We keep hearing from skiff anglers and campers who want a hard-sided cooler that survives a truck bed, salt water and full sun. I'd like one in our range, about 4,000 a year. It should hold at least 48 litres, go under a boat bench (no more than 750 long, 500 deep and 510 mm high) and weigh under 12 kg empty. Loaded with 20 kg of ice at 30 °C, there must still be ice after three days.

People will abuse it. A 100 kg man will sit on it, and someone will lean on the open lid, so allow 100 N at its front edge. It should stay open by itself. Two people carry it, but either end has to take the whole weight, brim-full of water. Undoing the lid shouldn't need more than 80 N from one hand. When warm food cools and sucks the lid down, breaking that suction should take 15 N at most. Meltwater has to run out on level ground, a full chest in five minutes. It gets tied down with 50 mm webbing and locked with ordinary padlocks (8 mm shackle, 50 mm clear). Customers also want to open a crown-cap bottle on it and check a fish up to 45 cm, in inches and centimetres.

Aim for $100 factory cost, with tooling paid back over two years' sales. We're a plastics moulder. Our big moulds just open in two halves: no moving cores, and no metal loaded into them. Small parts can be bought in or sent out. Assembly is three people at benches, so keep fiddly fitting to a minimum.

The designer's answer:

**Three days of ice sets the wall**

Three days is 259,000 s, and 20 kg of ice absorbs 6.7 MJ, so the chest may leak 26 W. Rigid polyurethane foam conducts about 0.024 W/m·K. With 54 mm of it over a mean area of 1.1 m², 30 K drives 0.024 × 1.1 × 30 / 0.054 = 15 W. Behind the handles and latches there is only about 33 mm, so I allow 20 W for thin spots, skins and seal, which melts 15.5 kg.

The mouth is 526 × 315 mm and the chest 335 mm deep, which gives about 53 litres with 1° draft. Walls, collar, lid and feet bring the outside to 665 × 451 × 462.5 mm.

| Choice | Option | Outcome |
|---|---|---|
| Insulation | 30 mm foam | About 29 W; melts 22 kg, so it fails |
| | **54 mm foam** | 20 W, about 10.4 kg |
| | 70 mm foam | Fits the space, but about 12 kg leaves no margin |
| Shells | Injected inner and outer walls, welded | Four large tools; at an assumed $60,000 each, $30 a chest over 8,000 |
| | **Rotomoulded hollow shells** | Two moulds, no seam |
| Hinge | Steel leaves screwed on | More metal, and screws loaded in soft plastic |
| | **Moulded ears and knuckles on pins** | Load spreads into the shells |
| Closure | Steel over-centre catches | Stiff, so they need adjusting; salt attacks their joints |
| | **Stretched rubber latches** | Take up moulding tolerance |

**A sitter and a stiff lid**

If the foam bonds to them, which polyethylene makes hard, the two 3 mm skins of linear LDPE form a sandwich. Under a sitter the lid's front closes its 1 mm gap and rests on the rim, while the hinge pins carry the back. 1,000 N midway over that 354 mm span gives 88 Nm. Over skins 53 mm apart and an effective 300 mm width, that is 88,000 / 53 / 900 = 1.8 MPa, against about 17 MPa yield. The pins see 1,000 N at most, half of what a lean on the open lid gives, and the seal lies safe in an 8 mm recess.

**Leaning on the open lid**

The lid opens to 100° and lies on the back ledge. Its centre of mass is then some 80 mm behind the pins, so it stays open without a stay.

The lean is 100 N × 0.423 m = 42 Nm. The ledge reacts only about 20 mm behind the pins, so it and the pins see 2.1 kN. On each side, two 66 mm knuckles hang between three 32 mm ears on a 10 mm stainless pin. A push at one corner may put nearly everything on one pin, or 1,050 N per knuckle. Half of that on a 34 mm arm gives 182 MPa, against about 205 MPa yield for annealed 304; an 8 mm pin would see 355 MPa and bend. That margin is thin, so the rod should be bought cold-drawn.

Our moulds can't form the pin bores, so they are drilled. That would open the foam to water, so polyethylene tubes are welded in at both ends of every bore. Plugs shut the pins in.

**Closing on a soft seal**

A hollow 12 mm EPDM bulb stands 12.5 mm high in a 9 mm space, so it is squeezed 3.5 mm, or 28%. Its loop is 1.68 m long; at 4 N per 100 mm it pushes with 67 N, or 13 Nm about the hinge. Two latches stretched 12 mm pull an estimated 47 N each at 412 mm, which is 39 Nm. Each has a ball that sits in a socket under the collar, and a T-shaped grip below it. Freeing it takes another 3.3 mm of stretch, just under 60 N.

**Air in, water out**

One kilopascal of suction holds the lid with 180 N, so a valve in the front wall lets air in. Its spring holds an O-ring shut with about 7 N, and a button opens it over 3 mm, ending at about 9 N.

The floor falls 1° to a gutter and a drain sleeve whose sill is level with the gutter floor. The sleeve's thread leaves 21.4 mm clear, or 360 mm². Emptying from 0.33 m takes 0.16 / (0.6 × 0.00036) × √(2 × 0.33 / 9.81) = 190 s, plus the last trickle. The thread is open at the bottom to let that by.

**Locking, lifting, tying down, measuring**

At the front corners, lid, gap, collar and steel plate are 17 + 1 + 20 + 2 = 40 mm, inside a 50 mm shackle. The same plate bends down into a bottle opener, which saves a piece.

Brim-full, the chest weighs about 63 kg, so I design each handle for 650 N. An 8 mm nylon rope runs through a grip and two collar holes to 19 mm stopper knots. Once bedded in its flared hole, each knot bears 325 N on up to 205 mm², or at least 1.6 MPa. The rope is long enough for the raised grip to clear the lid.

Strap grooves are 51 mm wide. The ruler is cut into the lid mould, 508 mm by quarter inches and 500 mm by centimetres. Bare lines would have to be counted, so figures 14 mm high stand at every inch and every 5 cm, both reading from the left.

**Pieces, materials and processes**

| Pieces | Material | Process and what it asks |
|---|---|---|
| Body and lid shells | Linear LDPE | Rotomoulded, then drilled in a jig; 1° draft, round corners, wide hollows |
| Two foam cores | Rigid polyurethane | Foamed in the shells through ports; clear passages to every corner |
| Hinge and latch pins | 304 stainless | Cut rod, chamfered at both ends |
| Knuckle, ear and latch liners | LDPE | Sawn tube, which welds to the skin |
| Port caps, hinge plugs, drain sleeve, valve housing | LDPE | Injection moulded, welded in; draft and even walls |
| Drain plug, grips | PP | Injection moulded |
| Valve plunger and button | Acetal | Injection moulded; they snap together |
| Latches, feet | EPDM | Compression moulded; no thin edges |
| Lock plates | 304 stainless | Progressive die; one shape for both corners |
| Valve spring | 304 stainless | Coiled wire |

Bought: gasket, O-rings, rope, chain, M5 screws, washers, spacers and nine self-tapping brass inserts, since metal can't be loaded into the moulds.

**Assembly**

1. Mould the shells, drill their ports and foam them; drill the other holes, then fit inserts, liners and port caps.
2. Weld in the drain sleeve and valve housing. The plunger enters from inside; spring and button follow from outside.
3. Screw in the drain plug; fit feet, lock plates, chain and handles.
4. Press the gasket into the lid, set the lid on, slide in the hinge pins and weld their plugs.
5. Pin the latches under the lid.

**Check against the brief**

| Target | Verdict |
|---|---|
| 48 litres | Met, about 53 |
| 750 × 500 × 510 mm | Met, 665 × 451 × 462.5 |
| Under 12 kg | Estimated 10.4 kg with 40 kg/m³ foam; to be weighed |
| Ice after three days | Estimated 4.5 kg left; to be tested |
| 100 kg sitter | 1.8 MPa by calculation if the foam stays bonded; to be tested. If it lets go, the flutes must reach up and join the top skin, which lets in more heat, so the ice must then be worked out again |
| 100 N on open lid | Pins at 182 of 205 MPa by calculation; skins round the hinges to be tested. A chest under about 45 kg tips back unless held down |
| Stays open | Met, at 100° |
| Whole weight on one end | Knot bearing calculated; handle to be tested |
| Undone with 80 N | Estimated just under 60 N; to be tested |
| Suction released with 15 N | Estimated 9 N; to be tested |
| Drains level in five minutes | Calculated at just over three; last trickle to be tested |
| 50 mm webbing | Met, 51 mm grooves |
| Padlocks | Met, 9 mm smallest hole, 40 mm stack |
| Crown caps | To be tested |
| 45 cm fish | Met, 500 mm of centimetres and 508 mm of inches, both with figures |
| Truck bed, salt and sun | Plastics, rubber, stainless and brass, but 304 pits in salt water, so the steel parts must change to 316, and the plastics need UV stabilisers; knocks and ageing to be tested |
| $100, two-year payback | Not costed; two-part rotomoulds, rubber latches and the shared lock plate serve it, but moulds, tools, materials and bench time have to be priced before release |

Weak spots:

- Behind the hinge recess, the top 35 mm of the back wall has only 18 mm of foam.
- The floor foam thins to just under 50 mm at the drain end, and further in the gutter.
- The mass depends on light foam: one several times denser would bring the chest to about 16 kg and miss the target, so foaming must be held to 40 kg/m³.
- A 100 N lean on the open lid acts about 0.8 m up, and the feet reach only 187 mm behind the middle, so a chest under about 45 kg in all tips back unless it is strapped down, which webbing over the lid can't do while it is open. The lean's moment is 80 Nm, and even a 12 kg chest with feet spread over the full 500 mm would resist only 12 × 9.81 × 0.25 = 29 Nm, so I read the 100 N as a load for lid and hinges to bear. The lid's underside therefore bears a moulded warning, NO LEANING - CAN TIP, in letters 21 mm high that face whoever opens it. It asks people not to lean, but can't keep a light chest from tipping. That stays open until the buyer is asked whether the chest itself must withstand the lean; if so, the body needs strap anchors that work with the lid open.
- Padlocks with a short 25 mm shackle don't fit.
- Fourteen liners, each welded at both ends, are more bench work than I'd like; it is the price of moulds without moving cores. Whether three people can keep up with 4,000 chests a year isn't shown: the 28 welds have to be timed, and done several at once in a jig if they take too long.

design.py (build123d, millimetres) builds the pieces and their assembly, and ends with product, the parts list, where each made piece names the folder of its shop programs. Its other words: bodies: what moves as one, the first standing still; joins: how the copies of a body hold; joints: a tree, each at 0 in the pose drawn; after: joints that move first; holds_by: the pair that keeps a setting, or hand, or load; stops: copies that meet at the end of a range; springs: their two ends; cables: drawn only; order: each copy with the way it comes from, and how far; show: about six seconds of the product at work; comes_out: pulls right out; tube: a soft hose that may be pinched shut; in_place: wound, tied or threaded where it sits; carries: the load of its use; yearly: how many are made in a year; spec: the ratings, loads, sizes and flows of such a product; lead: screwed in along its way. Part 1 of 2:

FILE: design.py
"""Hard-sided cooler, 55 quarts: rotomoulded, foam-filled body and lid."""
from functools import cache
from math import cos, radians, sin, sqrt, tan

from build123d import *


# Both shells; x and y run from the middle of the chest's opening
SKIN, DRAFT, ROOT, EDGE, EDGE_SMALL = 3, 1, 2.5, 2.5, 1.5  # skin, draft, inside and outside blends
LENGTH, FRONT = 665, -227  # outline of lid and collar
LOCK_X, LOCK_Y, LOCK_D = 312, -206.5, 9  # padlock holes, for an 8 mm shackle
HASP_D = 11  # wider in collar and plate, to take up the lid's play
LATCH_X, HINGE_X = 210, 167.5

# Lid; z runs from its underside
LID_H, BRIM_H, COVE = 59, 17, 25  # heights
LID_BACK, LID_R, LID_NIP = 213, 44, 21.5  # back edge, its corners, the cut front corners
TOP_L, TOP_W, TOP_R, TOP_Y, BEVEL = 637, 399, 35, 7, 7
FIELD_L, FIELD_W, FIELD_R, RELIEF, GRAIN, GRAIN_DEEP = 612, 370, 16, 0.5, 1.6, 0.2
HOOD_W, HOOD_R = 70, 20
BAR_Y, BAR_FOOT = -196.5, -213.5  # sloping face between the hoods
BOSS_W, BOSS_TIP, HEEL, NOTCH_W, NOTCH_DEEP = 62, 51, 217, 32, 2
STRAP_W = 51  # for 50 mm webbing
STRAP_GROOVE = [(-21, 4, 3), (-5.5, -5.2, 20), (9, -18.5, 3), (20, -18.5, 3), (20, 14, 3), (-21, 14, 3)]  # from the top's corner: out, up, radius
PANEL_L, PANEL_W, PANEL_R, PANEL_DEEP, RULER_Y = 593, 81, 7, 0.3, -120
SPINE_L, SPINE_W, TICK_W, TICK_H = 561, 8.5, 2.4, 0.8
SCALES = [(80, 25.4 / 4, (16, 8.5, 12, 8.5), 0, 1), (50, 10, (16, 11, 11, 11, 11), 180, 5)]  # steps, pitch, tick lengths, their direction, count between figures
FIGURE, FIGURE_Y = 3, 29.7  # a quarter of the figures' height between stroke middles, and their distance from the ruler's middle
WARNING, WARNING_Y, LETTER, LETTER_W = "NO LEANING - CAN TIP", -142.5, 4.5, 3  # under the lid, between flutes and gasket
GLYPHS = {"0": "00 04 24 20 00", "1": "10 14", "2": "04 24 22 02 00 20", "3": "04 24 20 00/02 22", "4": "04 02 22/24 20",
          "5": "24 04 02 22 20 00", "6": "24 04 00 20 22 02", "7": "04 24 20", "8": "00 04 24 20 00/02 22", "9": "22 02 04 24 20 00",
          "A": "00 04 24 20/02 22", "C": "24 04 00 20", "E": "24 04 00 20/02 22", "G": "24 04 00 20 22 12", "I": "10 14", "L": "04 00 20",
          "N": "00 04 20 24", "O": "00 04 24 20 00", "P": "00 04 24 22 02", "T": "04 24/10 14", "-": "02 22"}  # strokes from point to point, each a column and a row
CAP_D, CAP_H, PORT_D, PORT_Z = 18, 4, 12, 30
FLUTES, FLUTE_PITCH, FLUTE_W, FLUTE_L, FLUTE_DEEP = 5, 90, 30, 250, 3  # stiffen the underside

# Body
FOOT_H, FLOOR, LEDGE, RIM, GAP = 7, 67, 342, 402, 1  # heights, and the gap under the lid
MOUTH_L, MOUTH_W, MOUTH_R, FLOOR_R = 526, 315, 45, 6
WALL_X, WALL_Y, WALL_R, BASE_R, BACK, BACK_R, COLLAR_R, COLLAR_NIP = 322.5, 215, 45, 10, 224, 55, 6, 16
BAY_X, BAY_W, BAY_Y, BELLY_W = 301, 200, -195, 300  # recesses for handles and latches
HASP_T, HASP_REACH, HASP_DRAFT = 20, 55, 5  # the collar is thinned round the padlock holes: lid, collar and plate are 40 thick, for shackles that clear 50
FINGER_W, FINGER_DEEP, FINGER_H = 120, 22, 20  # recess in the rim, to get under the lid
FOOT_AT, FOOT_D, FOOT_SUNK, FOOT_WEB = [(234, -150), (260, 165)], 44, 2, 2.5
SPACER_D, SPACER_L, WASHER_D, WASHER_T, WASHER_BORE = 10, 2, 15, 1.2, 5.3  # the screw tightens on the spacer and squeezes the web by a fifth
SCREW_D, SCREW_L, CLEAR_D = 5, 10, 5.5  # M5 screws with a locking patch
INSERT_D, INSERT_L, INSERT_PITCH, BOSS_BORE = 8, 8, 1.5, 6.4

# Gasket: a hollow sponge bulb, squeezed by 3.5 with about 70 N; its recess leaves it room even when the lid lies on the rim
SEAL_OUT, SEAL_D, SEAL_WALL, SEAL_H, SEAL_FLANGE, SEAL_STEM, SEAL_BARB = 12, 12, 1.3, 12.5, 14, 4, 7
SEAL_W, SEAL_SUNK, KERF_W, KERF_DEEP = 18, 8, 6, 7  # recess, and the slot for the stem

# Hinges and latches
HINGE_Y, HINGE_Z, KNUCKLE_R, KNUCKLE_W, EAR_W, EAR_R, PLAY = 196, 386, 12, 66, 32, 4, 1.5  # each side has two knuckles between three ears
OPEN, DENT_W, DENT_DEEP, DENT_FLANK = 100, 56, 5.5, 20  # the open lid lies flat on the back ledge, which is dented to clear its bosses
HINGE_D, LATCH_D, LATCH_PIN_L, TIGHT, FREE, PIN_CHAMFER = 10, 6, 62, 0.1, 0.4, 0.8  # pins and their fits
HINGE_LINER, LATCH_LINER = 14, 9
STOPPER_D, STOPPER_H, STOPPER_L, END_PLAY = 16, 2, 4, 0.7  # plugs that shut each hinge pin in
LATCH_Y, LATCH_Z, LATCH_LEAN, SWING, EYE_R, EYE_W = -216, 31, 3, 115, 8, 24
EYE_BORE = 5.4  # grips its pin, so that the unhooked latch stays swung out, clear of the rim
NECK_D, NECK_L, BALL_R, STRETCH, TEE_DROP, TEE_W, TEE_D = 12, 83, 12, 12, 40, 64, 15  # 55 Shore A: pulls with 47 N, frees at 58 N

# Handles and lock plates
ROPE_D, ROPE_HOLE, ROPE_X, ROPE_SPAN, ROPE_DROP, KNOT_D, DIP = 8, 10, 315, 150, 214, 19, 22  # the lifted grip clears the lid's top
GRIP_L, GRIP_D, GRIP_BORE = 120, 22, 14
SHEET, BEND_R, PLATE_W, PLATE_TIP, PLATE_BACK, PLATE_LEG, PLATE_BEND, PLATE_CUT, PLATE_R = 2, 2, 50, 10, 15, 35, 30, 9, 3
PLATE_SCREWS = [(-17, -8), (17, -8)]
# The tooth on the upper edge hooks under a 32 mm crown cap and the lower edge bears on it; the bottle is pushed down toward upright
WINDOW = [(14, 27.5, 3), (-14, 27.5, 3), (-14, 6.5, 3), (-8, 6.5, 2), (-5, 10.5, 2), (5, 10.5, 2), (8, 6.5, 2), (14, 6.5, 3)]

# Drain and valve
DRAIN_D, GUTTER_X, GUTTER_W, GUTTER_DEEP = 33, 120, 64, 14  # floor and gutter fall by the draft angle, down to the sill of the sleeve's bore
THREAD_D, THREAD_L, PITCH, THREAD_DEEP, THREAD_TIP, THREAD_FLANK, THREAD_PLAY = 24, 17, 4, 1.6, 1.1, 30, 0.3  # coarse moulded thread
THREAD_END, THREAD_GAP = -5, 40  # under the plug's flange; the sleeve has one turn, open by this angle at the bottom to let the water by
SLEEVE_D, SLEEVE_H, GLAND_D, GLAND_H = 44, 5, 30.5, 2  # the plug seats with its ring squeezed by a fifth
PLUG_D, PLUG_WALL, PLUG_RIM, PLUG_LEAD, WING_H, WING_T, CHAIN_D, CHAIN_Z = 40, 2.5, 8, 1.5, 17, 4, 3, 12
VALVE_X, VALVE_Z, VALVE_D, VALVE_BORE, VALVE_WALL, SEAT_D, STROKE = -110, 320, 24, 20.4, 2, 6.8, 3
FLANGE_D, STEM_D, HUB_D, HEAD_D, BUTTON_D, BUTTON_H, SQUEEZED = 32, 3.8, 6.2, 13, 20, 10, 1.7
CLAW_D, CLAW_L, SLIT, BARB, BARB_L = 6.6, 14, 2, 0.4, 1.5  # the button's two claws snap into the stem's groove
SPRING_D, WIRE, COILS, PRELOAD = 15.5, 1.2, 10, 12  # 7 N shut, 9 N open
DRAIN_TIP, BORE_DRAFT, VALVE_TIP, STEM_ROOT = 32, 0.5, 22.5, 4.6  # draft on sleeve, housing and stem
PROUD = 2  # the housing stands out of the liner for its inner weld

SLOPE, POINT = tan(radians(DRAFT)), tan(radians(31))  # draft, and the point of a 118 degree drill
LID_Z, HASP_Z = RIM + GAP, RIM - HASP_T
EAR_PITCH = KNUCKLE_W + EAR_W + 2 * PLAY
FORK_W, HINGE_W = EAR_PITCH + KNUCKLE_W, 2 * EAR_PITCH + EAR_W
HINGE_L = HINGE_W - 2 * (STOPPER_L + END_PLAY)
DRAIN_BORE = THREAD_D + 2 * THREAD_PLAY
DRAIN_Z = FLOOR - BAY_X * SLOPE - GUTTER_DEEP + DRAIN_BORE / 2 + BORE_DRAFT
DRAIN_WALL = BAY_X - MOUTH_L / 2 + (RIM - LEDGE) * SLOPE
DRAIN_L = DRAIN_WALL + FLOOR_R + 1  # the sleeve's end is welded to the gutter's floor, in the same spin as its flange
VALVE_L = WALL_Y - MOUTH_W / 2 + (RIM - LEDGE) * SLOPE + PROUD
SPRING_L, CATCH = VALVE_L - VALVE_WALL, SQUEEZED + VALVE_L - CLAW_L
GROOVE = CATCH - BARB_L - 0.3
POCKET_W, POCKET_BACK, POCKET_ROOF = EYE_W + 2, LATCH_Y + EYE_R + 3, LATCH_Z + EYE_R + 2
CHEEK_W = (HOOD_W - POCKET_W) / 2
SIDES = (-1, 1)
HINGES = [Pos(s * HINGE_X, HINGE_Y, HINGE_Z) * Rot(Y=s * 90) for s in SIDES]
DRAIN = Pos(BAY_X - (LEDGE - DRAIN_Z) * SLOPE, 0, DRAIN_Z) * Rot(Y=90 + DRAFT)
VALVE = Pos(VALVE_X, -WALL_Y + (LEDGE - VALVE_Z) * SLOPE, VALVE_Z) * Rot(X=90 + DRAFT)
RIDGE = Pos(Z=SLEEVE_H + THREAD_END - PITCH * (2 - THREAD_GAP / 720)) * Rot(Z=THREAD_GAP / 2)
LID_PORTS = [Pos(s * HINGE_X, HEEL - NOTCH_DEEP, PORT_Z) * Rot(X=-90) for s in SIDES]
BODY_PORT = Pos(0, 0, FOOT_H) * Rot(X=180)
LATCHES = [Pos(s * LATCH_X, LATCH_Y, LID_Z + LATCH_Z) * Rot(X=LATCH_LEAN) for s in SIDES]
SOCKETS = [at * Pos(Z=-NECK_L - STRETCH) for at in LATCHES]
PLATES = [Pos(s * LOCK_X, LOCK_Y, HASP_Z) * Rot(Z=s * 45) * Rot(X=180) for s in SIDES]
FEET = [Pos(s * x, y, FOOT_H + FOOT_SUNK) * Rot(X=180) for s in SIDES for x, y in FOOT_AT]
ANCHOR = Pos(ROPE_X, -ROPE_SPAN / 3, LEDGE) * Rot(X=180)
PLATE_INSERTS = [plate * Pos(x, y) for plate in PLATES for x, y in PLATE_SCREWS]
INSERTS = [*FEET, *PLATE_INSERTS, ANCHOR]

# Holes: (mouth with z pointing out, diameter, depth)
# The ports are drilled before foaming and the rest through skin and foam at once; here each piece is drilled alone
LID_HOLES = [(port, PORT_D, SKIN + 1) for port in LID_PORTS]
BODY_HOLES = [(BODY_PORT, PORT_D, SKIN + 1)]
for s, hinge in zip(SIDES, HINGES):
    LID_HOLES += [(Pos(Z=-LID_Z) * hinge * Pos(Z=FORK_W / 2), HINGE_LINER, FORK_W + 1),
                  (Pos(s * (LATCH_X + HOOD_W / 2), LATCH_Y, LATCH_Z) * Rot(Y=s * 90), LATCH_LINER, HOOD_W + 1)]
    BODY_HOLES += [(hinge * Pos(Z=k * EAR_PITCH + EAR_W / 2), HINGE_LINER, EAR_W + 1) for k in (1, 0, -1)]  # in line, with an extension drill
for at, d, tip, wall, reach in ((DRAIN, DRAIN_D, DRAIN_TIP, DRAIN_WALL, DRAIN_L), (VALVE, VALVE_D, VALVE_TIP, VALVE_L - PROUD, VALVE_L)):
    BODY_HOLES += [(at, d, wall - SKIN - 1), (at * Pos(Z=SKIN + 1 - wall), tip, SKIN + 1 + reach - wall)]
UP, DOWN = (Align.CENTER, Align.CENTER, Align.MIN), (Align.CENTER, Align.CENTER, Align.MAX)


def spot(at, z=0):
    return list((at * Pos(Z=z)).position)


def outline(corners, grow=0):
    """A face through corners (u, v, radius), grown all round."""
    with BuildSketch() as face:
        Polygon(*[c[:2] for c in corners], align=None)
        for u, v, radius in corners:
            fillet(face.vertices().sort_by_distance((u, v, 0))[0], radius)
        if grow:
            offset(amount=grow)
    return face.sketch


def both_sides(half):
    return half + [(-x, y, radius) for x, y, radius in reversed(half)]


def rim_outline(nip, back, radius, t):
    x = LENGTH / 2
    return outline(both_sides([(x - nip, FRONT, 9), (x, FRONT + nip, 9), (x, back, radius)]), -t)


def trough(plane, corners, width, t, blend=None):
    """A block of one section, with blended ends, grown by t."""
    with BuildPart() as block:
        with BuildSketch(plane):
            add(outline(corners, t))
        extrude(amount=width / 2 + t, both=True)
        ends = block.faces().sort_by(Axis(plane.origin, plane.z_dir))
        fillet(ends[0].edges() + ends[-1].edges(), blend or ROOT + t)
    return block.part


def oblong(u0, u1, v0, v1, radius=3):
    return [(u0, v0, radius), (u1, v0, radius), (u1, v1, radius), (u0, v1, radius)]


def turned(profile, rounds=()):
    """A round piece from its (r, z) profile; rounds: (point of the profile, radius)."""
    with BuildPart() as piece:
        with BuildSketch(Plane.XZ) as section:
            Polygon(*profile, align=None)
            for k, radius in rounds:
                fillet(section.vertices().sort_by_distance((*profile[k], 0))[0], radius)
        revolve()
    return piece.part


def tube(d, bore, z0, z1):
    return turned([(bore / 2, z0), (d / 2, z0), (d / 2, z1), (bore / 2, z1)])


def eyelet(d, height, t, flare):
    """A hole through the collar, flared at both mouths."""
    r, low, high = d / 2 + t, t, height - t
    wide = r + flare + 0.1
    return turned([(0, -1), (wide, -1), (wide, low), (r, low), (r, high), (wide, high), (wide, height + 1), (0, height + 1)], [(3, flare), (4, flare)])


def insert_seat(t):
    """A blind hole under z = 0; the skin closes over it."""
    r, end = BOSS_BORE / 2 + t, -INSERT_L - 1.5 - t
    return turned([(0, 1), (r + t, 1), (r + t, -t), (r, -t), (r, end), (0, end)] if t else [(0, 1), (r, 1), (r, end), (0, end)],
                  [(-2, 2 + t), (3, 0.6 * t)] if t else [(-2, 2)])


def seal_groove(width, depth, t):
    """A groove round the mouth, up from z = 0, grown by t."""
    with BuildPart() as ring:
        with BuildSketch():
            for out, mode in ((SEAL_OUT + width / 2 + t, Mode.ADD), (SEAL_OUT - width / 2 - t, Mode.SUBTRACT)):
                RectangleRounded(MOUTH_L + 2 * out, MOUTH_W + 2 * out, MOUTH_R + out, mode=mode)
        extrude(amount=depth + t, both=True)
        fillet(ring.edges().group_by(Axis.Z)[-1], 0.5 + t)
    return ring.part


def creases(part, inside):
    """The sharp inside or outside edges of a solid."""
    faces = {}
    for face in part.faces():
        for edge in face.edges():
            faces.setdefault(edge, []).append((face, edge))
    found = []
    for pair in (p for p in faces.values() if len(p) == 2):
        (a, edge), (b, _) = pair
        turn = a.normal_at(edge @ 0.5).cross(b.normal_at(edge @ 0.5)).dot(edge % 0.5)
        if abs(turn) > 0.1 and (turn < 0) == inside:
            found.append(edge)
    return ShapeList(found)


@cache
def lid_form(t=0):
    """The lid as a solid, t under its outer face."""
    top_back, shoulder = TOP_Y + TOP_W / 2, LID_H - BEVEL
    with BuildPart() as lid:
        # Raised top, bevelled, flaring into the brim
        with BuildSketch(Plane.XY.offset(t)):
            Rectangle(2 * LENGTH, 2 * LENGTH)
        extrude(amount=BRIM_H - 2 * t)
        with BuildSketch(Plane.XY.offset(BRIM_H - t)), Locations((0, TOP_Y)):
            RectangleRounded(TOP_L - 2 * t, TOP_W - 2 * t, TOP_R - t)
        extrude(amount=LID_H - BRIM_H)
        fillet(creases(lid.part, True), COVE + t)
        chamfer(lid.edges().group_by(Axis.Z)[-1], BEVEL - t * (2 - sqrt(2)))
        # Both latch hoods as one block, then the outline
        with BuildSketch(Plane.YZ) as nose:
            with Locations((FRONT - 0.1 + t, t)):
                Rectangle(-FRONT, LID_H - 2 * t, align=Align.MIN)
            fillet(nose.vertices().group_by(Axis.X)[0].sort_by(Axis.Y)[-1], HOOD_R - t)
        extrude(amount=LATCH_X + HOOD_W / 2 - t, both=True)
        fillet(creases(lid.part, True), ROOT + t)
        with BuildSketch():
            add(rim_outline(LID_NIP, LID_BACK, LID_R, t))
        extrude(amount=LID_H, taper=DRAFT, mode=Mode.INTERSECT)
        if t:  # the skin gathers in the corner
            fillet(lid.edges().group_by(Axis.Z)[0], EDGE_SMALL)
        # Bosses, which carry the bevel on, and the hinge knuckles
        with BuildSketch(Plane.XY.offset(t)), GridLocations(2 * HINGE_X, 0, 2, 1):
            add(outline(both_sides([(BOSS_W - BOSS_TIP / 2, 2 * top_back - HEEL, 4), (BOSS_TIP / 2, HEEL, 4)]), -t))
        extrude(amount=shoulder)
        with BuildSketch(Plane.YZ), Locations((top_back - t * sqrt(2), shoulder)):
            Polygon((-20, 20), (20, -20), (20, 20), align=None)
        extrude(amount=LENGTH / 2, both=True, mode=Mode.SUBTRACT)
        with BuildSketch(*[Plane.YZ.offset(s * HINGE_X + k * EAR_PITCH / 2) for s in SIDES for k in SIDES]), Locations((HINGE_Y, HINGE_Z - LID_Z + KNUCKLE_R)):
            SlotCenterToCenter(2 * KNUCKLE_R, 2 * (KNUCKLE_R - t), rotation=90)
        extrude(amount=KNUCKLE_W / 2 - t, both=True)
        fillet(creases(lid.part, True).group_by(Axis.Z)[0], 1.8 + 0.5 * t)
        # Finger ledge between the hoods
        ledge = [(BAR_Y + 20, shoulder + 20, 3), (BAR_Y, shoulder, 4), (BAR_FOOT, BRIM_H, 3), (FRONT - 20, BRIM_H, 3), (FRONT - 20, shoulder + 20, 3)]
        add(trough(Plane.YZ, ledge, 2 * LATCH_X - HOOD_W, t), mode=Mode.SUBTRACT)
        if not t:
            fillet(creases(lid.part, False), EDGE)
        # Latch pockets, notches for the port caps, padlock holes
        with GridLocations(2 * LATCH_X, 0, 2, 1):
            add(trough(Plane.YZ, oblong(FRONT - 10, POCKET_BACK, -10, POCKET_ROOF), POCKET_W, t), mode=Mode.SUBTRACT)
        with GridLocations(2 * HINGE_X, 0, 2, 1):
            add(trough(Plane.YZ, oblong(HEEL - NOTCH_DEEP, HEEL + 10, PORT_Z - CAP_D + 3, LID_H), NOTCH_W, t), mode=Mode.SUBTRACT)
        with Locations(*[(s * LOCK_X, LOCK_Y) for s in SIDES]):
            Cylinder(LOCK_D / 2 + t, 2 * LID_H, mode=Mode.SUBTRACT)
        # Underside: gasket groove and flutes
        for width, depth in ((SEAL_W, SEAL_SUNK), (KERF_W, SEAL_SUNK + KERF_DEEP)):
            add(seal_groove(width, depth, t), mode=Mode.SUBTRACT)
            fillet(lid.edges(Select.NEW), EDGE_SMALL)
        with GridLocations(FLUTE_PITCH, 0, FLUTES, 1):
            add(trough(Plane.YZ, oblong(-FLUTE_L / 2, FLUTE_L / 2, -10, FLUTE_DEEP, 6), FLUTE_W, t), mode=Mode.SUBTRACT)
        if not t:
            fillet(creases(lid.part, False), EDGE_SMALL)
        # Sunk panel for the ruler, strap grooves
        add(Pos(Z=-t) * ruler_panel(), mode=Mode.SUBTRACT)
        with Locations(*[Rot(Z=90 * k) * Pos(reach, 0, LID_H) for k, reach in enumerate((TOP_L / 2, top_back, TOP_L / 2, -BAR_Y - 1))]):
            add(trough(Plane.XZ, STRAP_GROOVE, STRAP_W, t), mode=Mode.SUBTRACT)
    return lid.part


def back_ledge(near, t):
    """The room over the back ledge, whose slope is that of the open lid's back."""
    lean = radians(OPEN - 90 - DRAFT)
    reach = LID_BACK - HINGE_Y + (LID_Z - HINGE_Z) * SLOPE
    z, half = HINGE_Z - (reach + t) / cos(lean) + (HINGE_Y - near + t) * tan(lean), DENT_W / 2
    dent = [(HINGE_X + x, z - drop, 20) for x, drop in ((-half - DENT_FLANK, 0), (-half, DENT_DEEP), (half, DENT_DEEP), (half + DENT_FLANK, 0))]
    with BuildPart() as room:
        with BuildSketch(Plane.XZ.offset(t - near)):
            add(outline(both_sides([*dent, (LENGTH, z, 10), (LENGTH, RIM + 40, 10)])))
        extrude(amount=BACK - near + 20, dir=(0, cos(lean), -sin(lean)))
        fillet(room.faces().sort_by(Axis.Y)[0].edges(), 5 + t)
    return room.part

@cache
def body_form(t=0):
    """The body as a solid, t under its outer face."""
    bay, belly, flank, above = BAY_W / 2, BELLY_W / 2, WALL_X - BAY_X, RIM + 20
    near, heel = HINGE_Y - KNUCKLE_R - ROOT, HINGE_Y + KNUCKLE_R
    edge = COLLAR_R - 0.65 * t  # the skin gathers in outside corners
    wall = [(belly, -WALL_Y, 20), (belly + WALL_Y + BAY_Y, BAY_Y, 20), (WALL_X + BAY_Y + bay + flank, BAY_Y, 20),
            (WALL_X, -bay - flank, 20), (BAY_X, -bay, 20), (BAY_X, bay, 20), (WALL_X, bay + flank, 20), (WALL_X, WALL_Y, WALL_R)]
    with BuildPart() as floor:  # with the gutter at the drain
        with Locations((0, 0, -t)):
            Box(LENGTH, LENGTH, FLOOR, align=DOWN)
        add(trough(Plane.XZ, oblong(GUTTER_X, LENGTH, -GUTTER_DEEP, RIM, FLOOR_R + 2), GUTTER_W, t, FLOOR_R + 1 + t), mode=Mode.SUBTRACT)
        fillet([e for e in creases(floor.part, False) if abs(e.center().Y) < GUTTER_W and 0 < e.center().X < LENGTH / 2 - 1], edge - 2)
    with BuildPart() as room:
        with BuildSketch(-Plane.XY.offset(RIM - t)):
            RectangleRounded(MOUTH_L + 2 * t, MOUTH_W + 2 * t, MOUTH_R + t)
        extrude(amount=RIM - FOOT_H - 10, taper=DRAFT)
        add(Pos(Z=FLOOR) * Rot(Y=DRAFT) * floor.part, mode=Mode.SUBTRACT)
        fillet(creases(room.part, False).filter_by_position(Axis.Z, 0, 2 * FLOOR), FLOOR_R + t)
    with BuildPart() as tub:  # it reaches up into the collar, highest at the front corners
        with BuildSketch(Plane(origin=(0, 0, HASP_Z + 5), x_dir=(-1, 0, 0), z_dir=(0, 0, -1))):
            add(outline(both_sides(wall), (HASP_Z + 5 - LEDGE) * SLOPE - t))
        extrude(amount=HASP_Z + 5 - FOOT_H - t, taper=DRAFT)
        fillet(tub.edges().group_by(Axis.Z)[0], BASE_R - 0.65 * t)
        with Locations((0, 0, LEDGE + COLLAR_R)):
            Box(2 * LATCH_X, LENGTH, RIM, align=UP, mode=Mode.SUBTRACT)
            with Locations((0, -bay - flank)):
                Box(LENGTH, LENGTH, RIM, align=(Align.CENTER, Align.MIN, Align.MIN), mode=Mode.SUBTRACT)
    with BuildPart() as notch:  # room for a padlock and the opener
        with BuildSketch(-Plane.XY.offset(HASP_Z + t)):
            Rectangle(2 * (HASP_REACH + t), 2 * (HASP_REACH + t))
        extrude(amount=RIM - LEDGE, taper=-HASP_DRAFT)
        fillet(notch.edges().group_by(Axis.Z)[-1], COLLAR_R + t)
    with BuildPart() as body:
        # Collar, drafted away from the parting: thinned corners, back ledge, finger recess, keeper slots, dips for the ropes' knots
        with BuildSketch(Plane.XY.offset(LEDGE + t)):
            add(rim_outline(COLLAR_NIP, BACK, BACK_R, t))
        extrude(amount=RIM - LEDGE - 2 * t, taper=DRAFT)
        with Locations((0, LOCK_Y)), GridLocations(2 * LOCK_X, 0, 2, 1):
            add(notch.part, mode=Mode.SUBTRACT)
        add(back_ledge(near, t), mode=Mode.SUBTRACT)
        add(trough(Plane.YZ, oblong(FRONT - 10, FRONT + FINGER_DEEP, RIM - FINGER_H, above, 6), FINGER_W, t, 5 + t), mode=Mode.SUBTRACT)
        with GridLocations(2 * LATCH_X, 0, 2, 1):
            add(trough(Plane.YZ, oblong(FRONT - 10, BAY_Y - 10, LEDGE - 15, above), NECK_D + 2.5, t), mode=Mode.SUBTRACT)
        with GridLocations(LENGTH, 0, 2, 1):
            add(trough(Plane.YZ, oblong(-bay, bay, RIM - DIP, above, 4), LENGTH - 2 * BAY_X + 2, t), mode=Mode.SUBTRACT)
        fillet(creases(body.part, False), edge)
        add(tub.part)
        fillet(creases(body.part, True), ROOT + t)
        add(room.part, mode=Mode.SUBTRACT)
        fillet(creases(body.part, False), edge)
        # Six hinge ears
        ear = [(near - 20, LEDGE + 2, 8), (heel, LEDGE + 2, 8), (heel, HINGE_Z + KNUCKLE_R, KNUCKLE_R), (near - 20, HINGE_Z + KNUCKLE_R, 8)]
        with GridLocations(2 * HINGE_X, 0, 2, 1), GridLocations(EAR_PITCH, 0, 3, 1):
            add(trough(Plane.YZ, ear, EAR_W, -t, EAR_R - 0.5 * t))
        fillet(creases(body.part, True), ROOT + t)
        # Sockets for the latches' balls, holes for ropes and padlocks, seats for feet and inserts
        with Locations(*SOCKETS):
            Sphere(BALL_R + t, mode=Mode.SUBTRACT)
        with Locations((0, 0, LEDGE)), GridLocations(2 * ROPE_X, ROPE_SPAN, 2, 2):
            add(eyelet(ROPE_HOLE, RIM - DIP - LEDGE, t, edge - 1), mode=Mode.SUBTRACT)
        with Locations((0, LOCK_Y, HASP_Z)), GridLocations(2 * LOCK_X, 0, 2, 1):
            add(eyelet(HASP_D, HASP_T, t, edge - 2), mode=Mode.SUBTRACT)
        with Locations(*[at * Pos(Z=-t) for at in FEET]):
            Cone(FOOT_D / 2 + t / 4, FOOT_D / 2 + t / 4 + 4 * FOOT_SUNK, 2 * FOOT_SUNK, align=UP, mode=Mode.SUBTRACT)
        with Locations(*INSERTS):
            add(insert_seat(t), mode=Mode.SUBTRACT)
    return body.part


def ruler_panel():
    with BuildPart() as panel:
        with BuildSketch(-Plane.XY.offset(LID_H + 1)), Locations((0, -RULER_Y)):
            RectangleRounded(PANEL_L, PANEL_W, PANEL_R)
        extrude(amount=1 + PANEL_DEEP, taper=45)
    return panel.part


@cache
def ridge(width, length):
    """A raised line of the ruler, running along y from the origin."""
    with BuildPart() as line:
        with BuildSketch():
            Rectangle(width, length, align=(Align.CENTER, Align.MIN))
        extrude(amount=TICK_H, taper=45)
    return line.part


@cache
def glyph(character, unit, width):
    """A raised numeral or letter, centred on the origin."""
    strokes = []
    for path in GLYPHS[character].split("/"):
        points = [Vector((int(u) - 1) * unit, (int(v) - 2) * unit) for u, v in path.split()]
        for a, b in zip(points, points[1:]):
            run = b - a
            over = 0 if run.X and run.Y else width / 2  # upright and level strokes meet in square corners
            at = Plane(origin=a, x_dir=(run.Y, -run.X, 0), z_dir=(0, 0, 1)).location
            strokes.append(at * Pos(Y=-over) * ridge(width, run.length + 2 * over))
    with BuildPart() as raised:
        add(strokes)
    return raised.part


def lettering(text, unit, width):
    """Raised numerals or letters in a row, centred on the origin."""
    return [Pos(X=(k - (len(text) - 1) / 2) * 3.5 * unit) * glyph(c, unit, width) for k, c in enumerate(text) if c != " "]


def lid_relief():
    """What stands on the lid: the textured field and the ruler on top, the warning underneath."""
    lines = round(FIELD_L * 0.6 / GRAIN)
    zigzag = [(k * GRAIN / 2, RELIEF - 0.05 - k % 2 * GRAIN_DEEP) for k in range(-2 * lines, 2 * lines + 1)]
    with BuildPart() as field:
        with BuildSketch(Plane.XY.offset(LID_H)), Locations((0, TOP_Y)):
            RectangleRounded(FIELD_L, FIELD_W, FIELD_R)
        extrude(amount=RELIEF, taper=50)
        add(ruler_panel(), mode=Mode.SUBTRACT)
        with BuildSketch(Plane(origin=(-FIELD_L / 2, FIELD_L / 2, LID_H), x_dir=(1, 1, 0), z_dir=(1, -1, 0))):
            Polygon(*zigzag, (FIELD_L, 2), (-FIELD_L, 2), align=None)
        extrude(amount=FIELD_L * sqrt(2), mode=Mode.SUBTRACT)
    with BuildPart() as ruler:
        with BuildSketch():
            SlotOverall(SPINE_L, SPINE_W)
        extrude(amount=TICK_H, taper=45)
        add([Rot(Z=turn) * Pos((k - steps / 2) * pitch, 0) * ridge(TICK_W, SPINE_W / 2 + lengths[k % len(lengths)])
             for steps, pitch, lengths, turn, _ in SCALES for k in range(steps + 1)])
        add([Pos((k - steps / 2) * pitch, FIGURE_Y * cos(radians(turn))) * figure
             for steps, pitch, lengths, turn, count in SCALES for k in range(0, steps + 1, len(lengths))
             for figure in lettering(str(k // len(lengths) * count), FIGURE, TICK_W)])
    warning = [Pos(0, WARNING_Y) * Rot(X=180) * letter for letter in lettering(WARNING, LETTER, LETTER_W)]  # upright when the lid is open
    return [field.part, Pos(0, RULER_Y, LID_H - PANEL_DEEP) * ruler.part, *warning]


def drilled(solid, holes, *hollow):
    drills = [at * turned([(0, 1), (d / 2, 1), (d / 2, -depth), (0, -depth - POINT * d / 2)]) for at, d, depth in holes]
    with BuildPart() as piece:
        add(solid)
        add([*hollow, *drills], mode=Mode.SUBTRACT)
    return piece.part


def make_lid_shell():
    with BuildPart() as shell:
        add([drilled(lid_form(), LID_HOLES, lid_form(SKIN)), *lid_relief()])
    return shell.part


def make_lid_foam():
    return drilled(lid_form(SKIN), LID_HOLES)


def make_body_shell():
    return drilled(body_form(), BODY_HOLES, body_form(SKIN))


def make_body_foam():
    return drilled(body_form(SKIN), BODY_HOLES)


def make_port_cap():
    with BuildPart() as cap:
        with BuildSketch(Plane.XZ):
            with BuildLine():
                Polyline((0, CAP_H), (0, CAP_H - 2), (PORT_D / 2 - 2, 0), (PORT_D / 2 - 1.8, -SKIN), (PORT_D / 2, -SKIN), (PORT_D / 2, 0), (CAP_D / 2, 0), (CAP_D / 2, 0.6))
                TangentArc((0, CAP_H), (CAP_D / 2, 0.6), tangent=(1, 0))
            make_face()
        revolve()
    return cap.part


def pin(d, length):
    with BuildPart() as rod:
        Cylinder(d / 2, length)
        chamfer(rod.edges().filter_by(GeomType.CIRCLE), PIN_CHAMFER)
    return rod.part


def make_hinge_pin():
    return pin(HINGE_D, HINGE_L)


def make_latch_pin():
    return pin(LATCH_D, LATCH_PIN_L)


def make_knuckle_liner():
    return tube(HINGE_LINER, HINGE_D + FREE, -KNUCKLE_W / 2, KNUCKLE_W / 2)


def make_ear_liner():
    return tube(HINGE_LINER, HINGE_D + FREE, -EAR_W / 2, EAR_W / 2)


def make_latch_liner():
    return tube(LATCH_LINER, LATCH_D - TIGHT, -CHEEK_W / 2, CHEEK_W / 2)


def make_hinge_plug():
    r, spigot = STOPPER_D / 2, (HINGE_D + FREE) / 2
    return turned([(0, 0), (spigot - 2, 0), (spigot - 1.9, -STOPPER_L), (spigot - 0.05, -STOPPER_L), (spigot, 0), (r, 0), (r - 0.1, STOPPER_H), (0, STOPPER_H)], [(1, 0.5), (6, 1)])


def make_latch():
    """Drawn at its free length, STRETCH short of its socket."""
    with BuildPart() as latch:
        Cylinder(EYE_R, EYE_W, rotation=(0, 90, 0))
        Cylinder(NECK_D / 2, NECK_L + TEE_DROP, align=DOWN)
        with Locations((0, 0, -NECK_L)):
            Sphere(BALL_R)
        with BuildSketch(Plane.XY.offset(-NECK_L - TEE_DROP)):
            SlotOverall(TEE_W, TEE_D)
            split(bisect_by=Plane.XZ)
        revolve(axis=Axis((0, 0, -NECK_L - TEE_DROP), (1, 0, 0)))
        fillet(creases(latch.part, True), 1.5)
        Cylinder(EYE_BORE / 2, EYE_W, rotation=(0, 90, 0), mode=Mode.SUBTRACT)
    return latch.part


def make_lock_plate():
    """Origin at the padlock hole; z points down from the collar, and the opener's leg slopes toward the wall."""
    half, cut, knee = PLATE_W / 2, PLATE_CUT, SHEET + BEND_R
    root = Pos(0, -PLATE_BACK, knee) * Rot(X=180 - PLATE_BEND) * Pos(Z=knee)
    with BuildPart() as plate:
        with BuildSketch(Plane.YZ):
            with BuildLine():
                bend = -PLATE_BACK - knee * tan(radians(PLATE_BEND / 2))
                FilletPolyline((PLATE_TIP, 0), (bend, 0), tuple(spot(root * Pos(Y=PLATE_LEG))[1:]), radius=knee)
                offset(amount=SHEET, side=Side.RIGHT)
            make_face()
        extrude(amount=half, both=True)
        chamfer(plate.edges().filter_by(Axis.Z).group_by(Axis.Y)[-1], cut)
        fillet(plate.edges().filter_by(Axis.Z).filter_by_position(Axis.Y, 0, PLATE_TIP) + plate.edges().filter_by(root.z_axis).group_by(Axis.Y)[0], PLATE_R)
        Hole(HASP_D / 2)
        with Locations(*PLATE_SCREWS):
            Hole(CLEAR_D / 2)
        with BuildSketch(Plane(root)):
            add(outline(WINDOW))
        extrude(amount=-SHEET, mode=Mode.SUBTRACT)
    return plate.part


def wound(section, turns):
    """An (r, z) section swept up a right-hand helix of the drain's pitch."""
    with BuildPart() as coil:
        with BuildSketch(Plane.XZ):
            Polygon(*section, align=None)
        sweep(path=Edge.make_helix(PITCH, turns * PITCH, THREAD_D / 2), is_frenet=True)
    return coil.part


def thread(tip, turns):
    """A ridge that points inward to the radius tip: the plug's groove, or the sleeve's thread."""
    back, half = tip + THREAD_DEEP + THREAD_PLAY, THREAD_TIP / 2
    wide = half + (back - tip) * tan(radians(THREAD_FLANK))
    return wound([(tip, -half), (back, -wide), (back, wide), (tip, half)], turns)


def make_drain_sleeve():
    r, tip, bore, gland = DRAIN_D / 2, DRAIN_TIP / 2, DRAIN_BORE / 2, SLEEVE_H - GLAND_H
    sill = bore + BORE_DRAFT
    with BuildPart() as sleeve:
        add(turned([(sill, -DRAIN_L - POINT * (tip - sill)), (tip - 0.1, -DRAIN_L), (tip, -DRAIN_WALL), (r, 0), (SLEEVE_D / 2, 0), (SLEEVE_D / 2 - 0.1, SLEEVE_H),
                    (GLAND_D / 2, SLEEVE_H), (GLAND_D / 2, gland), (bore + 0.1, gland), (bore, RIDGE.position.Z + PITCH / 2)]))
        add(RIDGE * thread(bore - THREAD_DEEP, 1 - THREAD_GAP / 360))
        with BuildSketch(Plane.XY.offset(SLEEVE_H)), PolarLocations(SLEEVE_D / 2, 4, start_angle=45):
            Circle(2)  # notches that drive the spin weld
        extrude(amount=-SLEEVE_H / 2, taper=2 * DRAFT, mode=Mode.SUBTRACT)
    return sleeve.part


def make_drain_plug():
    r, shank, bore = PLUG_D / 2, THREAD_D / 2, THREAD_D / 2 - 3.5
    with BuildPart() as plug:
        add(turned([(0, 0), (bore - 0.2, 0), (bore, -THREAD_L), (shank - PLUG_LEAD, -THREAD_L), (shank, PLUG_LEAD - THREAD_L), (shank, 0), (r, 0),
                    (r - 0.15, PLUG_RIM), (r - PLUG_WALL + 0.15, PLUG_RIM), (r - PLUG_WALL, PLUG_WALL), (0, PLUG_WALL)], [(1, 1), (9, 1)]))
        with BuildSketch(Plane.XY.offset(PLUG_WALL)):
            SlotOverall(PLUG_D - PLUG_WALL, WING_T)  # finger wing
        extrude(amount=WING_H - PLUG_WALL, taper=DRAFT)
        with Locations((0, 0, CHAIN_Z)):
            Cylinder((CHAIN_D + FREE) / 2, WING_T, rotation=(90, 0, 0), mode=Mode.SUBTRACT)
        for turn in range(1, THREAD_L // PITCH + 1):
            add(Pos(Z=THREAD_END - turn * PITCH) * thread(shank - THREAD_DEEP, 1), mode=Mode.SUBTRACT)
    return plug.part


def make_valve_housing():
    r, tip, bore, w = VALVE_D / 2, VALVE_TIP / 2, VALVE_BORE / 2, VALVE_WALL
    shoulder = w - BUTTON_H - STROKE
    return turned([(SEAT_D / 2, -VALVE_L), (tip - 0.5, -VALVE_L), (tip, PROUD - VALVE_L), (r, 0), (FLANGE_D / 2, 0), (FLANGE_D / 2 - 0.1, w), (bore + 0.15, w),
                   (bore, shoulder), (bore - 1, shoulder), (bore - 1.6, w - VALVE_L), (SEAT_D / 2, w - VALVE_L)], [(10, 0.6)])


def make_valve_plunger():
    """Origin on the face that carries the O-ring."""
    r, neck = STEM_D / 2, STEM_D / 2 - BARB - 0.1
    return turned([(0, SQUEEZED + 1), (0.9, SQUEEZED + 1), (1.5, -VALVE_WALL), (HEAD_D / 2 - 0.1, -VALVE_WALL), (HEAD_D / 2, 0), (HUB_D / 2, 0),
                   (HUB_D / 2 - 0.05, SQUEEZED + 0.5), (STEM_ROOT / 2, SQUEEZED + 2.5), (r, GROOVE), (neck, GROOVE), (neck, CATCH),
                   (r, CATCH), (r, CATCH + 1), (r - 0.8, CATCH + 3), (0, CATCH + 3)])


def claw_room():
    """The room for the stem's head, open through the button's face."""
    return turned([(0, -CLAW_L), (STEM_D / 2 + 0.15, -CLAW_L), (STEM_D / 2 + 0.35, VALVE_WALL), (0, VALVE_WALL)])


def make_valve_button():
    """Origin under its face, where the spring bears."""
    r, claw, hole, low, end = BUTTON_D / 2, CLAW_D / 2, STEM_D / 2 - BARB, VALVE_WALL - BUTTON_H, -CLAW_L - BARB_L
    with BuildPart() as button:
        add(turned([(hole, VALVE_WALL), (hole, end), (claw, end), (claw + 0.2, 0), (r - 1.9, 0), (r - 1.75, low), (r, low), (r - 0.15, VALVE_WALL)], [(7, 0.8)]))
        add(claw_room(), mode=Mode.SUBTRACT)
        with BuildSketch(Plane.XY.offset(end)):
            Rectangle(SLIT + 0.2, CLAW_D + 2)
        extrude(amount=-end, taper=0.6, mode=Mode.SUBTRACT)
        with BuildSketch(Plane.XY.offset(low)), PolarLocations(r, 3):
            RectangleRounded(6, 3, 1)  # vents
        extrude(amount=BUTTON_H, taper=-DRAFT, mode=Mode.SUBTRACT)
    return button.part


def make_valve_spring():
    return tube(SPRING_D, SPRING_D - 2 * WIRE, 0, SPRING_L)


def make_foot():
    r, high, hole = FOOT_D / 2, FOOT_H + FOOT_SUNK, SPACER_D / 2 - 0.15
    with BuildPart() as foot:
        add(turned([(hole, 0), (r, 0), (r - 2, high), (WASHER_D / 2 + 1.5, high), (WASHER_D / 2 + 0.5, FOOT_WEB), (hole, FOOT_WEB)]))
        fillet(foot.edges().group_by(Axis.Z)[-1], 1.5)
    return foot.part


def make_grip():
    with BuildPart() as grip:
        end, bore = GRIP_L / 2, GRIP_BORE / 2
        add(turned([(bore, 0), (bore + 1.1, -end), (GRIP_D / 2 - 0.7, -end), (GRIP_D / 2, 0), (GRIP_D / 2 - 0.7, end), (bore + 1.1, end)]))
        fillet(grip.edges().group_by(Axis.Z)[0] + grip.edges().group_by(Axis.Z)[-1], 0.8)
    return grip.part

# Bought parts
def make_gasket():
    """Drawn free; origin on the floor of its recess."""
    r, stem, barb = SEAL_D / 2, SEAL_STEM / 2, SEAL_BARB / 2
    half = [(SEAL_FLANGE / 2, -2), (SEAL_FLANGE / 2, 0), (stem, 0), (stem, 1.5), (barb, 1.5), (stem, 3.5), (barb, 3.5), (stem / 2, KERF_DEEP - 1)]
    with BuildPart() as gasket:
        with BuildSketch(mode=Mode.PRIVATE) as loop:
            RectangleRounded(MOUTH_L + 2 * SEAL_OUT, MOUTH_W + 2 * SEAL_OUT, MOUTH_R + SEAL_OUT)
        with BuildSketch(Plane.XZ), Locations((MOUTH_L / 2 + SEAL_OUT, 0)):
            Polygon(*half, *[(-x, z) for x, z in reversed(half)], align=None)
            with Locations((0, r - SEAL_H)):
                Circle(r)
                Circle(r - SEAL_WALL, mode=Mode.SUBTRACT)
        sweep(path=loop.sketch.wire())
    return gasket.part


def make_rope():
    """A cut length with a stopper knot at each end; origin between the knots, which are drawn as balls"""
    with BuildPart() as rope:
        with BuildLine(Plane.YZ) as line:
            FilletPolyline((-ROPE_SPAN / 2, 0), (-ROPE_SPAN / 2, -ROPE_DROP), (ROPE_SPAN / 2, -ROPE_DROP), (ROPE_SPAN / 2, 0), radius=12)
        with BuildSketch(), Locations((0, -ROPE_SPAN / 2)):
            Circle(ROPE_D / 2)
        sweep(path=line.line)
        with GridLocations(0, ROPE_SPAN, 1, 2):
            Sphere(KNOT_D / 2)
    return rope.part


def make_insert():
    with BuildPart() as insert:
        add(tube(INSERT_D, SCREW_D, -INSERT_L, 0))
        chamfer(insert.faces().sort_by(Axis.Z)[0].outer_wire().edges(), (INSERT_D - BOSS_BORE) / 2)
    return insert.part


def make_screw():
    with BuildPart() as screw:
        add(turned([(0, -SCREW_L), (1.9, -SCREW_L), (SCREW_D / 2, 0.6 - SCREW_L), (SCREW_D / 2, 0), (4.75, 0), (4.75, 1.7), (2.85, 3.7), (0, 3.7)]))
        with Locations((0, 0, 3.7)), PolarLocations(0, 2, angular_range=180):
            Box(4.6, 1, 2.4, align=DOWN, mode=Mode.SUBTRACT)
    return screw.part


def o_ring(bore, cord):
    with BuildPart() as ring:
        Torus((bore + cord) / 2, cord / 2)
    return ring.part

PLUG = DRAIN * Pos(Z=SLEEVE_H)
SEAT = VALVE * Pos(Z=-VALVE_L)
ROPE_Z = RIM - DIP + 5.5  # the knots sit in the flared holes
GRIP_Z = ROPE_Z - ROPE_DROP - (GRIP_BORE - ROPE_D) / 2

if __name__ == "__main__":
    cap, latch, plate, foot, rope, grip, screw = make_port_cap(), make_latch(), make_lock_plate(), make_foot(), make_rope(), make_grip(), make_screw()
    hinge_pin, latch_pin, insert, stopper = make_hinge_pin(), make_latch_pin(), make_insert(), make_hinge_plug()
    knuckle_liner, ear_liner, latch_liner = make_knuckle_liner(), make_ear_liner(), make_latch_liner()
    spacer, washer = tube(SPACER_D, WASHER_BORE, 0, SPACER_L), tube(WASHER_D, WASHER_BORE, 0, WASHER_T)
    washers = [at * Pos(Z=SPACER_L) for at in (*FEET, ANCHOR)]
    screws = [at * Pos(Z=WASHER_T) for at in washers] + [at * Pos(Z=SHEET) for at in PLATE_INSERTS]
    assembly = Compound(children=[
        Pos() * make_body_shell(),  # Body shell-1
        Pos() * make_body_foam(),  # Body foam-1
        Pos(Z=LID_Z) * make_lid_shell(),  # Lid shell-1
        Pos(Z=LID_Z) * make_lid_foam(),  # Lid foam-1
        *[Pos(Z=LID_Z) * at * cap for at in LID_PORTS],  # Port cap
        BODY_PORT * cap,  # Port cap-3
        Pos(Z=LID_Z + SEAL_SUNK) * make_gasket(),  # Gasket-1
        *[at * hinge_pin for at in HINGES],  # Hinge pin
        *[at * Pos(Z=k * EAR_PITCH / 2) * knuckle_liner for at in HINGES for k in SIDES],  # Knuckle liner
        *[at * Pos(Z=k * EAR_PITCH) * ear_liner for at in HINGES for k in (-1, 0, 1)],  # Ear liner
        *[Pos(s * HINGE_X + k * HINGE_W / 2, HINGE_Y, HINGE_Z) * Rot(Y=k * 90) * stopper for s in SIDES for k in SIDES],  # Hinge plug
        *[at * Rot(Y=k * 90) * Pos(Z=(HOOD_W - CHEEK_W) / 2) * latch_liner for at in LATCHES for k in SIDES],  # Latch liner
        *[at * latch for at in LATCHES],  # Latch
        *[at * Rot(Y=s * 90) * Pos(Z=(HOOD_W - LATCH_PIN_L) / 2) * latch_pin for s, at in zip(SIDES, LATCHES)],  # Latch pin
        *[at * plate for at in PLATES],  # Lock plate
        DRAIN * make_drain_sleeve(),  # Drain sleeve-1
        PLUG * Pos(Z=-GLAND_H / 2) * o_ring(23, 2.5),  # Drain ring-1
        PLUG * make_drain_plug(),  # Drain plug-1
        VALVE * make_valve_housing(),  # Valve housing-1
        SEAT * Pos(Z=-SQUEEZED / 2) * o_ring(6, 2),  # Valve ring-1
        SEAT * Pos(Z=-SQUEEZED) * make_valve_plunger(),  # Valve plunger-1
        SEAT * Pos(Z=VALVE_WALL) * make_valve_spring(),  # Valve spring-1
        VALVE * make_valve_button(),  # Valve button-1
        *[at * foot for at in FEET],  # Foot
        *[Pos(s * ROPE_X, 0, ROPE_Z) * rope for s in SIDES],  # Rope
        *[Pos(s * ROPE_X, 0, GRIP_Z) * Rot(X=90) * grip for s in SIDES],  # Grip
        *[at * insert for at in INSERTS],  # Insert
        *[at * spacer for at in (*FEET, ANCHOR)],  # Spacer
        *[at * washer for at in washers],  # Washer
        *[at * screw for at in screws],  # Screw
    ])


def copies(name, *numbers):
    return [f"{name}-{k}" for k in numbers]


def way(at, sign=1):
    return list(at.z_axis.direction * sign)


def put(names, direction, travel):
    return {"put": names, "from": direction, "travel": travel}


def made(folder, material, finish):
    return {"folder": folder, "material": material, "finish": finish}


WHITE, BLACK, CREAM, STEEL = "#ececf0 plastic", "black plastic", "#efe6bd plastic", "stainless steel 304"
BELOW, FOUR, NINE = [0, 0, -1], range(1, 5), range(1, 10)
LID_LINERS, EAR_LINERS = copies("Knuckle liner", *FOUR) + copies("Latch liner", *FOUR), copies("Ear liner", *range(1, 7))
UNHOOKED, UNSCREWED = {"left latch": 30, "right latch": 30}, 360 * (THREAD_L + 1) / PITCH
product = {
    "name": "Hard-sided cooler, 55 quarts",
    "yearly": 4000,
    "pieces": {
        "Body shell": made("body_shell", "LDPE", WHITE),
        "Body foam": made("body_foam", "foam", CREAM),
        "Lid shell": made("lid_shell", "LDPE", WHITE),
        "Lid foam": made("lid_foam", "foam", CREAM),
        "Port cap": made("port_cap", "LDPE", BLACK),
        "Hinge pin": made("hinge_pin", STEEL, STEEL),
        "Knuckle liner": made("knuckle_liner", "LDPE", WHITE),
        "Ear liner": made("ear_liner", "LDPE", WHITE),
        "Hinge plug": made("hinge_plug", "LDPE", WHITE),
        "Latch liner": made("latch_liner", "LDPE", WHITE),
        "Latch": made("latch", "rubber EPDM", "black rubber"),
        "Latch pin": made("latch_pin", STEEL, STEEL),
        "Lock plate": made("lock_plate", STEEL, STEEL),
        "Drain sleeve": made("drain_sleeve", "LDPE", BLACK),
        "Drain plug": made("drain_plug", "PP", BLACK),
        "Valve housing": made("valve_housing", "LDPE", BLACK),
        "Valve plunger": made("valve_plunger", "acetal (POM)", BLACK),
        "Valve button": made("valve_button", "acetal (POM)", BLACK),
        "Valve spring": made("valve_spring", STEEL, STEEL),
        "Foot": made("foot", "rubber EPDM", "black rubber"),
        "Grip": made("grip", "PP", BLACK),
        "Gasket": {"bought": "extruded EPDM sponge bulb seal 12 mm with barbed stem, 4 N per 100 mm, cut and spliced", "material": "rubber EPDM", "finish": "black rubber",
                   "grams": 85, "tube": SEAL_D},
        "Drain ring": {"bought": "ORING 23x2.5", "material": "silicone"},  # stretched 4 % on the plug, so that it stays on
        "Valve ring": {"bought": "ORING 6x2", "material": "silicone"},  # 50 Shore A: the spring squeezes it by about 15 %
        "Rope": {"bought": "braided nylon rope 8 mm, hot-cut to 750 and knotted after threading", "material": "PA6", "finish": BLACK},
        "Insert": {"bought": "self-tapping insert for soft plastics, M5 in 8 x 1.5, 8 long", "material": "brass", "finish": "brass",
                   "threads": [{"male": male, "d": d, "pitch": pitch, "from": [0, 0, 0], "to": [0, 0, -INSERT_L]}
                               for male, d, pitch in ((True, INSERT_D, -INSERT_PITCH), (False, SCREW_D, 0.8))]},
        "Spacer": {"bought": "spacer sleeve 5.3 x 10 x 2", "material": STEEL, "finish": STEEL},
        "Washer": {"bought": "large washer ISO 7093, 5.3 x 15 x 1.2", "material": STEEL, "finish": STEEL},
        "Screw": {"bought": "ISO7045 M5x10", "material": STEEL, "finish": STEEL},
    },
    "bodies": {
        "chest": ["Body shell-1"],
        "lid": ["Lid shell-1", "Lid foam-1", "Gasket-1", *copies("Port cap", 1, 2), *copies("Latch pin", 1, 2), *LID_LINERS],
        "left latch": ["Latch-1"],
        "right latch": ["Latch-2"],
        "plug": ["Drain plug-1", "Drain ring-1"],
        "plunger": ["Valve plunger-1", "Valve button-1", "Valve ring-1"],
    },
